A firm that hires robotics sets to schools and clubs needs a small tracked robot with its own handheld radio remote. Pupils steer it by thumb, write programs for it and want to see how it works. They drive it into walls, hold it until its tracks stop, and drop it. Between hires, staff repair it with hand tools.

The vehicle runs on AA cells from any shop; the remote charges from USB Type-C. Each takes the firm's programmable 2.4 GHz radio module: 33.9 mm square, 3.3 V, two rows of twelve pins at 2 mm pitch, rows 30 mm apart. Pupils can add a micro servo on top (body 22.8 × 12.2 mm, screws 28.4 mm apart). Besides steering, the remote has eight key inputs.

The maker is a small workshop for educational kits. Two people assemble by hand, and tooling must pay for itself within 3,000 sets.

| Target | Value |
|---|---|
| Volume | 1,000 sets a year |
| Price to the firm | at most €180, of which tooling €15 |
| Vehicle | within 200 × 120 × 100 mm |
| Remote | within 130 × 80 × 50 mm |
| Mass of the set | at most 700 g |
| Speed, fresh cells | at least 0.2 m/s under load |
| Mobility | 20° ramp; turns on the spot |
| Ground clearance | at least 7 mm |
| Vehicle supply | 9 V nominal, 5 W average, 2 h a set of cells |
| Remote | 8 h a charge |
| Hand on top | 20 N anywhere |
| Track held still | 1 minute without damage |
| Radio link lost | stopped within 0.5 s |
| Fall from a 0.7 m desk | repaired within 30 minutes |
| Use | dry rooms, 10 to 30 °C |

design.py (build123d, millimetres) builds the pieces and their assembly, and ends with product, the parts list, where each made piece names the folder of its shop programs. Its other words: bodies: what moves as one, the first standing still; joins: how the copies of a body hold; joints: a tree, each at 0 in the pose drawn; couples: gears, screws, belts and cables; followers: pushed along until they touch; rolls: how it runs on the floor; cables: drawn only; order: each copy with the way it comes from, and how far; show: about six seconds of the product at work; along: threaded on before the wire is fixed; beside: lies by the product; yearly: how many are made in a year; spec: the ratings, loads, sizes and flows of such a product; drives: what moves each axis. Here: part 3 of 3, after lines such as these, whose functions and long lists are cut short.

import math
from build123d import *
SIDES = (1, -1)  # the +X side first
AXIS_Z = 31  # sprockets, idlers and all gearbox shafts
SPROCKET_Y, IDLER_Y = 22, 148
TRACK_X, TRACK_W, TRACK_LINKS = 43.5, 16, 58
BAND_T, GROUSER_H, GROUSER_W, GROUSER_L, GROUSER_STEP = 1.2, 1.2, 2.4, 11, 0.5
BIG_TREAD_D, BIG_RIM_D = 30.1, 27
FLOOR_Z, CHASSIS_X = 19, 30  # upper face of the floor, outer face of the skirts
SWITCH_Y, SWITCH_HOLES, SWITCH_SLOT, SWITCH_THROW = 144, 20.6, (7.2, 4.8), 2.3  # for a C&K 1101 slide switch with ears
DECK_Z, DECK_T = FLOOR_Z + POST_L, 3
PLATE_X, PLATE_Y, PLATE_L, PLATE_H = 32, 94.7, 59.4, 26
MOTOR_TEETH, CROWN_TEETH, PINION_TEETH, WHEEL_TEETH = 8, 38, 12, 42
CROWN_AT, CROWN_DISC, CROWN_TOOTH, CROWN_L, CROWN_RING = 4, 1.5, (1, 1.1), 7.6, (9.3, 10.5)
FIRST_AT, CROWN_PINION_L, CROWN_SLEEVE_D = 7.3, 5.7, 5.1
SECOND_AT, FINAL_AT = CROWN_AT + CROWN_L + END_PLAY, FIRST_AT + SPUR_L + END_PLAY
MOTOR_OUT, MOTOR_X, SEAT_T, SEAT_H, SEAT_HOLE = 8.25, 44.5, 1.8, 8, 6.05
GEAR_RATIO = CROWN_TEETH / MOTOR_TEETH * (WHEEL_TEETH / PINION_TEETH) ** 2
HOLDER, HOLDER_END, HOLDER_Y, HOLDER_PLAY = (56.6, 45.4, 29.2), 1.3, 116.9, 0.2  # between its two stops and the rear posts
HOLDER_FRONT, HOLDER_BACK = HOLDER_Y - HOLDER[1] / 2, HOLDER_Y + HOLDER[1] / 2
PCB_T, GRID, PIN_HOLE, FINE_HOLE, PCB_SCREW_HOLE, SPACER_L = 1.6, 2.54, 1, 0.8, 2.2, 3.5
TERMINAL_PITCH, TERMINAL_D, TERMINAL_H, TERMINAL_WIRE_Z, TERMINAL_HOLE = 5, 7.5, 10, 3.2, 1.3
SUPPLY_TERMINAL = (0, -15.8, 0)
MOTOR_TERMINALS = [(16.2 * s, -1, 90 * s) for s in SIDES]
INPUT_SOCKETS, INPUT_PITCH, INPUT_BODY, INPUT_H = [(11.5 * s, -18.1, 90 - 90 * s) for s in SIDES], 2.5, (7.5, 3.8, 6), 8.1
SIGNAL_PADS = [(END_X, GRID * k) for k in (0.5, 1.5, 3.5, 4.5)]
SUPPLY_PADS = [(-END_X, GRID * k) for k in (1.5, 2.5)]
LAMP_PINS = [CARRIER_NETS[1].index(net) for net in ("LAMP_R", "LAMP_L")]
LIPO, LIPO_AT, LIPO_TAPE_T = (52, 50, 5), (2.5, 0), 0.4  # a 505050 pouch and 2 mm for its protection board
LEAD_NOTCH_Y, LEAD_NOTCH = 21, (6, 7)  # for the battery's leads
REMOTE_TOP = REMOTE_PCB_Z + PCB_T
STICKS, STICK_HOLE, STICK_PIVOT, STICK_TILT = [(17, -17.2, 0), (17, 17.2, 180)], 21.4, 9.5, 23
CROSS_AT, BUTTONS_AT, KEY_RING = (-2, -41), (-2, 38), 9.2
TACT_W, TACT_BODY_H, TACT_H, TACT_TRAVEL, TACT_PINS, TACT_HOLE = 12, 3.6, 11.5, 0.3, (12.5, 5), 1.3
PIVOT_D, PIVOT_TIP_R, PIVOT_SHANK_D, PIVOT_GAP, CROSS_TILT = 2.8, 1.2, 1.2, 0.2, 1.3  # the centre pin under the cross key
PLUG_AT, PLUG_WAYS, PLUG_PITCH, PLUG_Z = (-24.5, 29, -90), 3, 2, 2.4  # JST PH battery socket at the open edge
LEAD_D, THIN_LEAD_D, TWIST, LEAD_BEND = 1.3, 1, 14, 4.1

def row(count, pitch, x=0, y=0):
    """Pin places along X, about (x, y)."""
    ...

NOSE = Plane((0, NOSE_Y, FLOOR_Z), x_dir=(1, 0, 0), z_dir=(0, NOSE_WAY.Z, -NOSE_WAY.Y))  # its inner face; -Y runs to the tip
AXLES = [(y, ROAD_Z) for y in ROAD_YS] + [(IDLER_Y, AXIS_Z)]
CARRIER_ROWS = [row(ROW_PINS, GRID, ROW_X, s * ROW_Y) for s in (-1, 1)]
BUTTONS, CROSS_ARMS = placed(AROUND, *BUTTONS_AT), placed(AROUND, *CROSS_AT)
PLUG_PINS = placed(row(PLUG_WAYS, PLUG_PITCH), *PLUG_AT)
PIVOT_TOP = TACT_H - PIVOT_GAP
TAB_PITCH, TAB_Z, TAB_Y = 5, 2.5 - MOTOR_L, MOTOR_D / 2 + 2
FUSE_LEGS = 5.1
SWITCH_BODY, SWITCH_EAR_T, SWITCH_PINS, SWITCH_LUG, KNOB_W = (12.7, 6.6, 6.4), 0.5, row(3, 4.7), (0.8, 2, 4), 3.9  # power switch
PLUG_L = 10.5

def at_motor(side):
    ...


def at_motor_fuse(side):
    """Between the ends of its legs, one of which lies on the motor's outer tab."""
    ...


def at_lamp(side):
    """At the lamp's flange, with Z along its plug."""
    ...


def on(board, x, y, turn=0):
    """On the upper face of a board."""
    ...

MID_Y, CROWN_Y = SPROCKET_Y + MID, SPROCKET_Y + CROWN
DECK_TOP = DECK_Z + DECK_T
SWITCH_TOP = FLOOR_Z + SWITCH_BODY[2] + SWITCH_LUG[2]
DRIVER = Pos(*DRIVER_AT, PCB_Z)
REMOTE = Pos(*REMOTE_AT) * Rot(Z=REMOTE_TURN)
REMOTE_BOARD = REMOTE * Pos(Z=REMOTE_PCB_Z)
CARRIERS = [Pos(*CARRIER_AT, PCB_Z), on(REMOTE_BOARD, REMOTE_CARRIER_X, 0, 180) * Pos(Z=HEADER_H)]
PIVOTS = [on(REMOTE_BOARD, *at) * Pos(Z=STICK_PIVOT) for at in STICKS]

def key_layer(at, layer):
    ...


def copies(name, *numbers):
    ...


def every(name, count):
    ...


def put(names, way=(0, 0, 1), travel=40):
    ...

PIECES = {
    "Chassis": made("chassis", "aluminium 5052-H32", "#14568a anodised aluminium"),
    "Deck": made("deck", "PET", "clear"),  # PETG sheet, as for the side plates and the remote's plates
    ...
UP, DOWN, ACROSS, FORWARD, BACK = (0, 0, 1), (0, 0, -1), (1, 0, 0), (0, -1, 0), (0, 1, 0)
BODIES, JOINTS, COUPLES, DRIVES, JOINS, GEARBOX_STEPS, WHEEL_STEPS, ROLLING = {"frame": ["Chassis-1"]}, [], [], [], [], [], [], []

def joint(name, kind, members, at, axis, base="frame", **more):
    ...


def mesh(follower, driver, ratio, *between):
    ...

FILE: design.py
# Each track: motor pinion, crown, two spur gears, final gear, output pinion, sprocket; 58.2 to 1, at 69% efficiency.
# Cells, bridge and fuse leave a motor 6 V at its rated 0.25 A, and 0.7 A at stall: 26 and 90 mN m at the sprocket, where the track slips at about 25.
# Both gear shafts stand still, and all four gears run loose on them. Gears and bearings are greased.
for n, (s, hand) in enumerate(zip(SIDES, ("right", "left")), 1):
    out, inward, step = (s, 0, 0), (-s, 0, 0), WHEEL_TEETH / PINION_TEETH
    drive, housing, first, second = f"{hand} sprocket", f"{hand.title()} housing-1", f"Spur gear-{n}", f"Spur gear-{n + 2}"
    joint(drive, "hinge", [f"Sprocket-{n}", f"Output shaft-{n}", f"Output pinion-{n}", f"Output clip-{n}"], (s * TRACK_X, SPROCKET_Y, AXIS_Z), ACROSS)
    joint(f"{hand} final gear", "hinge", [f"Final gear-{n}"], (s * FINAL_AT, MID_Y, AXIS_Z), ACROSS)
    joint(f"{hand} second gear", "hinge", [second], (s * SECOND_AT, CROWN_Y, AXIS_Z), ACROSS)
    joint(f"{hand} first gear", "hinge", [first], (s * FIRST_AT, MID_Y, AXIS_Z), ACROSS)
    joint(f"{hand} crown gear", "hinge", [f"Crown gear-{n}"], (s * CROWN_AT, CROWN_Y, AXIS_Z), ACROSS)
    joint(f"{hand} rotor", "hinge", [f"Motor rotor-{n}", f"Motor pinion-{n}"], (s * MOTOR_OUT, SPROCKET_Y + MOTOR_X, AXIS_Z), BACK)
    mesh(f"{hand} final gear", drive, -1 / step, f"Final gear-{n}", f"Output pinion-{n}")
    mesh(f"{hand} second gear", f"{hand} final gear", -step, second, f"Final gear-{n}")
    mesh(f"{hand} first gear", f"{hand} second gear", -step, first, second)
    mesh(f"{hand} crown gear", f"{hand} first gear", -step, f"Crown gear-{n}", first)
    mesh(f"{hand} rotor", f"{hand} crown gear", s * CROWN_TEETH / MOTOR_TEETH, f"Motor pinion-{n}", f"Crown gear-{n}")
    DRIVES.append({"joint": drive, "by": [f"Motor-{n}", f"Motor rotor-{n}"], "rated": 0.026, "peak": 0.09, "speed": round(12300 / GEAR_RATIO * 6)})
    wheels = copies("Road wheel", 3 * n - 2, 3 * n - 1, 3 * n) + [f"Idler-{n}"]
    for wheel, name, (y, z) in zip(wheels, ("road wheel 1", "road wheel 2", "road wheel 3", "idler"), AXLES):
        joint(f"{hand} {name}", "hinge", [wheel], (s * TRACK_X, y, z), ACROSS)
        COUPLES.append({"follows": f"{hand} {name}", "drive": drive, "between": [wheel, f"Sprocket-{n}"], "belt": f"Track-{n}"})
    ROLLING += [[f"{hand} road wheel {k}", wheels[k - 1]] for k in (1, 3)]
    caps = copies("Hub cap", *range(4 * n - 3, 4 * n + 1))
    JOINS += [[cap, shaft, "press"] for cap, shaft in zip(caps, every("Axle", 4))]
    JOINS += [[f"Sprocket-{n}", f"Output shaft-{n}", "press"], [f"Output pinion-{n}", f"Output shaft-{n}", "press"],
              [f"Motor pinion-{n}", f"Motor rotor-{n}", "press"], [f"Eyelet-{n}", "Middle housing-1", "press"], [f"Eyelet-{n + 2}", housing, "press"],
              [f"Motor-{n}", housing, "snap"], [f"Motor capacitor-{n}", f"Motor end cap-{n}", "solder"], [f"Motor fuse-{n}", f"Motor end cap-{n}", "solder"],
              [f"Headlamp-{n}", "Chassis-1", "glue"], [f"Lamp plug-{n}", f"Headlamp-{n}", "press"]]
    GEARBOX_STEPS += [
        put(f"Eyelet-{n}", out), put(copies("Gear shaft", n, n + 2), out), put(f"Crown gear-{n}", out), put(first, out), put(second, out), put(f"Final gear-{n}", out),
        {"group": f"{hand} output", "steps": [{"put": [f"Output shaft-{n}"]}, put(f"Output clip-{n}", FORWARD, 10), put(f"Output pinion-{n}", out, 50)]},
        put(f"@{hand} output", out),
        {"group": f"{hand} housing", "steps": [{"put": [housing]}, put(f"Eyelet-{n + 2}", inward)]}, put(f"@{hand} housing", out, 60)]
    WHEEL_STEPS += [put(wheels, out), put(caps, out), put(f"Sprocket-{n}", out), {"put": [f"Track-{n}"], "in_place": "wound"}]

GEARBOX_STEPS.append(put(every("Housing screw", 4), ACROSS))
for n in (1, 2):
    GEARBOX_STEPS += [
        {"group": f"motor {n}", "steps": [{"put": [f"Motor-{n}", f"Motor end cap-{n}", f"Motor rotor-{n}"]}, put(f"Motor pinion-{n}", FORWARD), put(f"Motor fuse-{n}"),
                                          put(f"Motor capacitor-{n}", BACK)]},
        put(f"@motor {n}", BACK)]

joint("power switch", "slide", ["Power switch knob-1"], (0, SWITCH_Y, FLOOR_Z), ACROSS, range=[-SWITCH_THROW, 0], holds_by=["Power switch knob-1", "Power switch-1"])

RUN = 150
joint("remote", "slide", [], REMOTE.position, BACK, range=[0, RUN], loose=True)
BUTTON_STACKS = [[*copies("Button flange", 2 * k - 1, 2 * k), f"Button stem-{k}", f"{colour} button-1"] for k, colour in enumerate(("Dark red", "Blue", "Red", "Green"), 1)]
CROSS_STACK = [*every("Cross key flange", 2), "Cross key stem-1", "Cross key-1"]
for n, pivot in enumerate(PIVOTS, 1):
    joint(f"stick {n}", "ball", [f"Stick lever-{n}", f"Thumb cap-{n}"], pivot.position, UP, "remote", range=[-STICK_TILT, STICK_TILT],
          holds_by=[f"Stick lever-{n}", f"Stick gimbal-{n}"])
    JOINS.append([f"Thumb cap-{n}", f"Stick lever-{n}", "press"])
for n, (stack, at) in enumerate(zip(BUTTON_STACKS, BUTTONS), 1):
    joint(f"button {n}", "slide", [f"Tact switch plunger-{n}", *stack], key_layer(at, 0).position, UP, "remote", range=[-TACT_TRAVEL, 0], holds_by=[f"Tact switch plunger-{n}", f"Tact switch-{n}"])
    JOINS.append([stack[0], f"Tact switch plunger-{n}", "rests"])
# The cross key rocks on its pivot, and its four plungers follow it: an arm goes down 0.3 mm while the opposite one rises
joint("cross key", "ball", CROSS_STACK, (on(REMOTE_BOARD, *CROSS_AT) * Pos(Z=PIVOT_TOP - PIVOT_D / 2)).position, UP, "remote",
      range={"tilt": [-CROSS_TILT, CROSS_TILT], "lean": [-CROSS_TILT, CROSS_TILT], "turn": [-2, 2]}, holds_by=[CROSS_STACK[0], "Tact switch plunger-5"])
FOLLOWERS = []
for n, at in enumerate(CROSS_ARMS, 5):
    joint(f"button {n}", "slide", [f"Tact switch plunger-{n}"], key_layer(at, 0).position, UP, "remote", range=[-TACT_TRAVEL, 0], holds_by=[f"Tact switch plunger-{n}", f"Tact switch-{n}"])
    FOLLOWERS.append({"joint": f"button {n}", "between": [f"Tact switch plunger-{n}", CROSS_STACK[0]], "toward": 1})
JOINS += [[lower, upper, "glue"] for stack in BUTTON_STACKS + [CROSS_STACK] for lower, upper in zip(stack, stack[1:])]

DRIVER_PARTS = [["Supply terminal-1"], every("Motor terminal", 2), every("Input socket", 2), every("Red LED", 2), every("Green LED", 2)]
CHIP_LEGS = every("Bridge chip front leg", 8) + every("Bridge chip rear leg", 7)
TACT_UNITS = [[f"Tact switch-{n}", f"Tact switch plate-{n}", f"Tact switch plunger-{n}"] for n in range(1, 9)]
STICK_UNITS = [[f"Stick base-{n}", f"Stick gimbal-{n}", *copies("Stick potentiometer", 2 * n - 1, 2 * n), f"Stick lever-{n}"] for n in (1, 2)]
JOINS += [[name, "Driver board-1", "solder"] for names in DRIVER_PARTS + [CHIP_LEGS, ["Regulator-1"]] for name in names]
JOINS += [[name, "Remote board-1", "solder"] for name in every("Tact switch", 8) + every("Stick base", 2) + every("Stick potentiometer", 4) + every("Stacking header", 2)
          + ["Battery socket-1", "Charging socket-1", "Cross key pivot-1"]]
JOINS += [[name, "Radio carrier-2", "solder"] for name in every("Stacking header", 2)]
JOINS += [[f"Input plug-{n}", f"Input socket-{n}", "press"] for n in (1, 2)]
JOINS += [[name, other, kind] for n in (1, 2) for name in copies("Radio socket", 2 * n - 1, 2 * n) for other, kind in ((f"Radio carrier-{n}", "solder"), (f"Radio module-{n}", "press"))]
# The holder's springs and walls keep the cells; two stops, the rear posts and the idler lugs stand round the holder, and two pads squeeze it between floor and deck
JOINS += [[name, "Cell holder-1", "snap"] for name in every("Cell", 6)]
JOINS += [[name, "Chassis-1", "press"] for name in every("Holder stop", 2)] + [[name, "Deck-1", "press"] for name in every("Board insert", 8)]
JOINS += [[name, "Battery tray-1", "glue"] for name in every("Remote foot", 4) + ["Tray liner-1"]]
JOINS += [["Fuse-1", "Power switch-1", "solder"], ["Holder pad-1", "Chassis-1", "glue"], ["Holder pad-2", "Deck-1", "glue"], ["Cell holder-1", "Holder pad-1", "rests"],
          ["Remote battery tape-1", "Remote base-1", "glue"], ["Remote battery-1", "Remote battery tape-1", "glue"], ["Battery plug-1", "Battery socket-1", "press"]]


def radio_group(n):
    return {"group": f"radio {n}", "steps": [{"put": [f"Radio carrier-{n}"]}, put(copies("Radio socket", 2 * n - 1, 2 * n)), put([f"Radio module-{n}", f"Radio shield-{n}"])]}


def stack_group(name, stack):
    return {"group": name, "steps": [{"put": stack[:1]}, *[put(layer) for layer in stack[1:]]]}


REMOTE_STEPS = [
    {"put": ["Remote board-1"]}, put("Charging socket-1"), *[put(parts) for parts in TACT_UNITS + STICK_UNITS], put("Cross key pivot-1"), put("Battery socket-1"),
    put(every("Stacking header", 2)), radio_group(2), put("@radio 2"),
    put(every("Remote spacer", 4), DOWN), put("Remote base-1", DOWN), put("Remote battery tape-1", DOWN), put("Remote battery-1", DOWN),
    stack_group("tray", ["Battery tray-1", "Tray liner-1"]), put("@tray", DOWN),
    put(every("Remote post", 4)), put(every("Remote base screw", 4), DOWN), put(every("Remote foot", 4), DOWN), put(every("Thumb cap", 2)),
    *[step for k, stack in enumerate(BUTTON_STACKS + [CROSS_STACK], 1) for step in (stack_group(f"key {k}", stack), put(f"@key {k}"))],
    put("Remote cover-1"), put(every("Remote cover screw", 4)), put("Battery plug-1", -Plane(REMOTE).x_dir, 20)]
DECK_STEPS = [
    {"put": ["Deck-1"]}, put(every("Board insert", 8)), put("Holder pad-2", DOWN), put(every("Board spacer", 8)),
    {"group": "driver", "steps": [
        {"put": ["Driver board-1"]}, *[put(names) for names in DRIVER_PARTS], put(["Bridge chip-1", "Bridge chip tab-1", *CHIP_LEGS]),
        put("Heat sink-1", BACK), put("Heat sink washer-1", BACK), put("Heat sink screw-1", BACK), put("Heat sink nut-1", FORWARD, 5), put(["Regulator-1", "Regulator tab-1"])]},
    {"group": "carrier", "steps": [{"put": ["Radio carrier-1"]}, put(every("Radio socket", 2))]}, put("@carrier"), put("@driver"),
    put(every("Board screw", 8)), put(["Radio module-1", "Radio shield-1"]), put(every("Input plug", 2)),
    put(every("Side plate", 2), DOWN), put("Side plate nut-1", ACROSS, 10), put("Side plate nut-2", (-1, 0, 0), 10), put(every("Side plate screw", 2))]
ORDER = [
    {"put": ["Chassis-1"]}, put(every("Holder stop", 2), DOWN), put(every("Deck post", 6)), put(every("Post washer", 6), DOWN), put(every("Post screw", 6), DOWN),
    put(["Power switch-1", "Power switch knob-1"]), put(every("Switch screw", 2), DOWN), put(every("Switch nut", 2)), put("Fuse-1", FORWARD, 10),
    {"group": "gearbox", "steps": [{"put": ["Middle housing-1"]}, *GEARBOX_STEPS]}, put("@gearbox"),
    put(every("Gearbox screw", 2)), put(every("Gearbox washer", 2), DOWN), put(every("Gearbox nut", 2), DOWN),
    put(every("Headlamp", 2), NOSE.z_dir, 15), put(every("Lamp plug", 2), NOSE.z_dir, 10),
    put(every("Axle", 4), ACROSS, 100), *WHEEL_STEPS, put("Holder pad-1"),
    {"group": "battery", "steps": [{"put": ["Cell holder-1"]}, put(copies("Cell", 1, 3, 5)), put(copies("Cell", 2, 4, 6), DOWN)]}, put("@battery"),
    {"group": "deck", "steps": DECK_STEPS}, put("@deck"),
    put(copies("Deck washer", 1, 2, 3), ACROSS, 10), put(copies("Deck washer", 4, 5, 6), (-1, 0, 0), 10), put(every("Deck screw", 6)),
    {"group": "remote", "steps": REMOTE_STEPS}, put("@remote")]


def copies_in(steps):
    return [name for step in steps for name in (copies_in(step["steps"]) if "group" in step else step["put"]) if name[0] != "@"]


MOVING = [name for members in BODIES.values() for name in members]
BODIES["remote"] += [name for name in copies_in(REMOTE_STEPS) if name not in MOVING]

RED_LEAD, BLACK_LEAD, WHITE_LEAD = "#e0362e plastic", "#202022 plastic", "#e8e6e0 plastic"


def lead(finish, points, d=LEAD_D, body="frame"):
    """A wire that runs smoothly through the points."""
    path = Spline(*points)
    return {"d": d, "finish": finish, "through": [[body, list(point), list(path % path.param_at_point(point))] for point in map(Vector, points)]}


def bent(finish, corners):
    """A wire that runs straight, and is bent round each corner."""
    edges = [edge for edge in Wire(FilletPolyline(*corners, radius=LEAD_BEND).edges()).order_edges() if edge.length > LEAD_D]
    stations = [(edge, t) for edge in edges for t in (0, 0.5)] + [(edges[-1], 1)]
    return {"d": LEAD_D, "finish": finish, "through": [["frame", list(edge @ t), list(edge % t)] for edge, t in stations]}


def twisted(heads, route, tails, d=LEAD_D, crossed=False):
    """A red and a black wire, each with its own head and tail, twisted together along the route."""
    path = Spline(*route)
    steps = 6 * round(path.length / TWIST) + 3 * crossed
    frames = [Plane(path @ (k / steps), x_dir=(path % (k / steps)).cross(Vector(UP)), z_dir=path % (k / steps)) for k in range(steps + 1)]
    return [lead(finish, [*head, *[(frame.location * Rot(Z=60 * k) * Pos(s * d / 2, 0)).position for k, frame in enumerate(frames)], *tail], d)
            for s, finish, head, tail in zip(SIDES, (RED_LEAD, BLACK_LEAD), heads, tails)]


def leaving(place, *steps):
    """Points of a wire that leaves a terminal or pad, each given from that place."""
    return [(place * Pos(*step)).position for step in ((0, 0, 0), *steps)]


def pad(at):
    return on(CARRIERS[0], *at)


VIN, GND, FIVE_VOLTS = [on(DRIVER, *SUPPLY_TERMINAL) * Pos(x, 1.5 - TERMINAL_D / 2, TERMINAL_WIRE_Z) for x, _ in row(3, TERMINAL_PITCH)]
INPUTS = [[on(DRIVER, *at) * Pos(x, 0, INPUT_H - 2) for x, _ in row(2, INPUT_PITCH)[::-1]] for at in INPUT_SOCKETS]
GAP_X = (HOLDER[0] + 2 * PLATE_X - DECK_T) / 4  # between the cell holder and a side plate
LOAD_LUG, CELL_LUG = [(s * (SWITCH_PINS[2][0] + SWITCH_LUG[0] / 2), SWITCH_Y, SWITCH_TOP - 1.2) for s in (-1, 1)]

CABLES = [
    # holder's plus to the switch's spare lug, with a loop that lets the holder be lifted out; the fuse bridges that lug to the common one
    lead(RED_LEAD, [(-9, HOLDER_BACK, 42), (-9.5, 147, 42.5), (-7.5, 155, 42), (0, 159, 41), (9, 157, 39.5), (15, 151, 37.5), (15.5, 145, 33.5), (11, 143.7, 29.3), CELL_LUG]),
    # from the switch round the rear post, and through the deck's port to the driver
    lead(RED_LEAD, [LOAD_LUG, (-11, 143.7, 29.5), (-15, 145, 35), (-18.5, 148, 40), (-24, 149, 42.5), (-28.7, 145.5, 43.5), *[(-GAP_X, y, 44) for y in (139, 130, 116, 104, 95)],
                    (-29.2, 82, 43.3), (-28.7, 66, 43.3), (-25.5, 55, 44.5), (-17, 47.5, 46), (-8.5, 41, 46.5), (-3.5, 33.5, 48), (0, 29.5, 52), (4.5, 27.5, 55.5), (7.3, 22.5, 58),
                    (3.5, 17.8, 59), (-4, 20.5, 60), (-9.5, 30, 60.5), (-9, 39, 61), *leaving(VIN, (0, -2, 0), (-0.8, -6, -0.2))[::-1]]),
    # holder's minus, up through the window under the driver
    lead(BLACK_LEAD, [(0, HOLDER_FRONT, 43), (0, 87, 44.5), (0, 78, 46), (-1.5, 68, 47.5), (-5, 60.5, 51), (-7.7, 55.5, 54.7), (-9.5, 50, 55.3), (-15, 44, 55.5),
                      (-19.8, 38, 58), (-17.5, 32.5, 62), (-11, 34, 63.5), (-5, 42, 63.8), *leaving(GND, (-0.6, -2, -0.6), (-1.8, -6, 0))[::-1]]),
    # 5 V to the radio carrier
    *twisted([leaving(FIVE_VOLTS, (0, -2, 0), (-1.5, -6, 1), (-5.5, -7.5, 5)), leaving(GND, (0.6, -2, 0.6), (-0.3, -5.5, 2.3), (-3.3, -6.8, 6))],
             [(-4.5, 48.5, 73.5), (-7, 54, 77), (-10, 66, 76.5), (-14, 82, 71), (-17, 102, 70), (-17.5, 112, 69.5)],
             [leaving(pad(at), (0, -0.3, 2.5), (0, -2.3, 6.3))[::-1] for at in SUPPLY_PADS[::-1]], crossed=True),
    # two direction signals for each bridge, crimped into a plug
    *twisted([leaving(at, (0, 0, 2), (0, 0.3, 4.2)) for at in INPUTS[0]],
             [(11.5, 55, 74), (11.5, 60, 77), (13, 67, 77.5), (16.5, 77, 74), (20.5, 87, 70.5), (25, 101, 67.5), (25.5, 110, 67.5)],
             [leaving(pad(at), (0.2, -0.3, 2.5), (1.2, -2.3, 5.6))[::-1] for at in SIGNAL_PADS[1::-1]]),
    *twisted([leaving(at, (0, 0, 2), (0.1, 0.3, 4.4), (1.5, 2.5, 8.4)) for at in INPUTS[1][::-1]],
             [(-14.5, 51, 80), (-16.5, 57, 83), (-19, 69, 81.5), (-21, 86, 77.5), (-22, 99, 73), (-22, 112, 69.5), (-18, 122, 74.5), (-12, 132, 75.5), (-1, 138, 72.5), (10, 140, 66), (17, 146, 64.5),
              (27, 149, 65.5), (34, 143, 65.5), (32.5, 135, 66)],
             [leaving(pad(at), (0.4, 0.2, 2.5), (3, 1.5, 5.8))[::-1] for at in SIGNAL_PADS[:1:-1]]),
]
LAMP_ROUTES = [[(25.5, 22, 47.5), (21, 29, 48), (16.5, 40, 47.6), (17, 52, 47), (18, 64, 47.8), (20.5, 76, 49.2), (25.5, 84.5, 49.5), (28.6, 90.5, 49.7)],
               [(-25.5, 22, 47.5), (-21, 29, 48), (-22, 37, 48.2), (-25.5, 47, 48.4), (-28, 58, 48.5), (-29, 72, 49), (-GAP_X, 86, 49.5)]]

for s, route, pin, terminal in zip(SIDES, LAMP_ROUTES, LAMP_PINS, MOTOR_TERMINALS):
    # headlamps, from two pads under the carrier and round a rear post; their plugs come off when the deck is lifted
    CABLES += twisted([leaving(at_lamp(s) * Pos(x, 0, PLUG_L - 3), (0, 0, 3)) for x, _ in row(2, GRID)[::-1]],
                      [*route, *[(s * GAP_X, y, 49.7) for y in (97, 104, 112, 120, 130, 139)], (s * 28.7, 145.5, 49), (s * 24, 149, 48), (s * 18, 149, 47), (s * 12, 146, 47)],
                      [leaving(pad(CARRIER_ROWS[1][k]), (0, 0, -2), (0, 0, -4.2), (0, 1, -7.5), (s * 0.5, 4.2, -11))[::-1] for k in (pin, pin + 1)], THIN_LEAD_D)
    # motors: round the driver's edge, down through the window, and in a loop beside the motor, so that the deck can be tilted up to change the cells
    # the red lead ends on the free leg of the motor's fuse, the black one passes under the fuse to the inner tab
    for finish, way in ((RED_LEAD, 1), (BLACK_LEAD, -1)):
        mouth = (on(DRIVER, *terminal) * Pos(s * way * TERMINAL_PITCH / 2, 1.5 - TERMINAL_D / 2, TERMINAL_WIRE_Z + 1.2)).position
        leg, tab = (at_motor_fuse(s) * Pos(s * (FUSE_LEGS / 2 + 0.25), 0, 0.6)).position, (at_motor(s) * Pos(-s * TAB_PITCH / 2, TAB_Y - 0.6, TAB_Z + 0.2)).position
        edge, loop, over, low = s * 25, s * (24 - 1.5 * way), DECK_TOP + 0.7, 45.5
        lane, front, back = mouth.Y + 1.2, mouth.Y + 7, leg.Y - 2.5 + 2.5 * way
        end = [(loop, back, leg.Z), leg] if way > 0 else [(loop, back, tab.Z), (tab.X, back, tab.Z), tab]
        CABLES.append(bent(finish, [mouth, (edge, mouth.Y, mouth.Z), (edge, lane, over), (s * 7, lane, over), (s * 7, lane, low), (loop, front, low), (loop, front, 25), (loop, back, 25), *end]))
# the remote's battery and its thermistor: round the edge of the board, and down through the base's notch into the tray
for finish, (x, y) in zip((RED_LEAD, BLACK_LEAD, WHITE_LEAD), PLUG_PINS):
    z, low = REMOTE_TOP + PLUG_Z, LEAD_NOTCH_Y + y - PLUG_AT[1]
    points = [(x - 6.2, y, z), (x - 8.4, y, z), (-35.6, y - 1.2, 14.9), (-36.2, y - 4, 12.6), (-34, low + 1.2, 11), (-30.5, low, 10.3), (-27.8, low, 8), (-26, low, 5.6),
              (LIPO_AT[0] - LIPO[0] / 2, low, 4.9)]
    CABLES.append(lead(finish, [(REMOTE * Pos(*point)).position for point in points], THIN_LEAD_D, "remote"))

TURNS = 360 / (math.pi * (BIG_TREAD_D + BAND_T))  # degrees of a sprocket for each millimetre of track


def sticks(right, left):
    """Each stick drives one track; forward is toward the radio."""
    return {"stick 1.lean": -left * STICK_TILT, "stick 2.lean": -right * STICK_TILT}


def drive(run, spin=0):
    return {"right sprocket": run * TURNS + spin, "left sprocket": run * TURNS - spin, "roll": run, "remote": run}


product = {
    "name": "A tracked hobby robot with its radio remote",
    "yearly": 1000,
    "pieces": PIECES,
    "bodies": BODIES,
    "joins": JOINS,
    "joints": JOINTS,
    "couples": COUPLES,
    "followers": FOLLOWERS,
    "drives": DRIVES,
    "rolls": {"along": list(FORWARD), "wheels": ROLLING},
    "beside": ["Remote foot-1"],
    # Rails
    #   9 V, 0.65 A at the rated torque and 1.5 A with both motors stalled: six AA cells, resettable fuse against a short, slide switch, 1.3 mm leads, terminals VIN and GND of the driver board;
    #     the cells are spent at 6.6 V, and even then a start leaves the bridge 5.1 V
    #   5 V, 0.2 A: the driver board's regulator; bridge logic, and the radio carrier by a twisted pair from the third terminal
    #   3.3 V, 0.12 A: each carrier's own regulator; the radio, and in the remote the sticks' potentiometers
    #   3.7 V, 0.08 A: the remote's lithium cell, by its JST plug and the carrier's slide switch
    #   5 V, 0.3 A: the remote's USB-C socket and the charger on its board, which reads the cell's thermistor
    # Loads and inputs
    #   left and right motor: bridges A and B of the L298 (2 A each, about 6 V left after its drop, 1.1 W lost in all), a pair from each side terminal;
    #     each motor has its own resettable fuse, which holds the rated 0.25 A and trips on a stall
    #   bridge inputs 1 to 4: four pins of the radio, two twisted pairs to keyed plugs, with pull-downs; it stops both motors when packets cease
    #   headlamps: two pins of the radio through resistors on the carrier, a twisted pair and a plug each
    #   sticks and keys: analogue and digital pins of the remote's radio, by tracks and the stacking headers
    "cables": CABLES,
    "order": ORDER,
    "show": [
        {"move": {"power switch": -SWITCH_THROW, "button 2": -TACT_TRAVEL}, "seconds": 0.3},
        {"light": True, "seconds": 0.3},
        {"move": {"button 2": 0, **sticks(1, 1)}, "seconds": 0.3},
        {"move": drive(RUN), "seconds": 1.6},
        {"move": sticks(1, -1), "seconds": 0.3},
        {"move": drive(RUN, 360), "seconds": 1},
        {"move": sticks(-1, -1), "seconds": 0.3},
        {"move": drive(0, 360), "seconds": 1.6},
        {"move": sticks(0, 0), "seconds": 0.3}],
    # Estimates: 435 g for the vehicle and 150 g for the remote; 0.6 A while it drives, at which alkaline cells give about 1.2 Ah down to 1.1 V each
    "spec": {"grams": 585, "volts": 9, "watts": 5, "run_hours": 2},
}
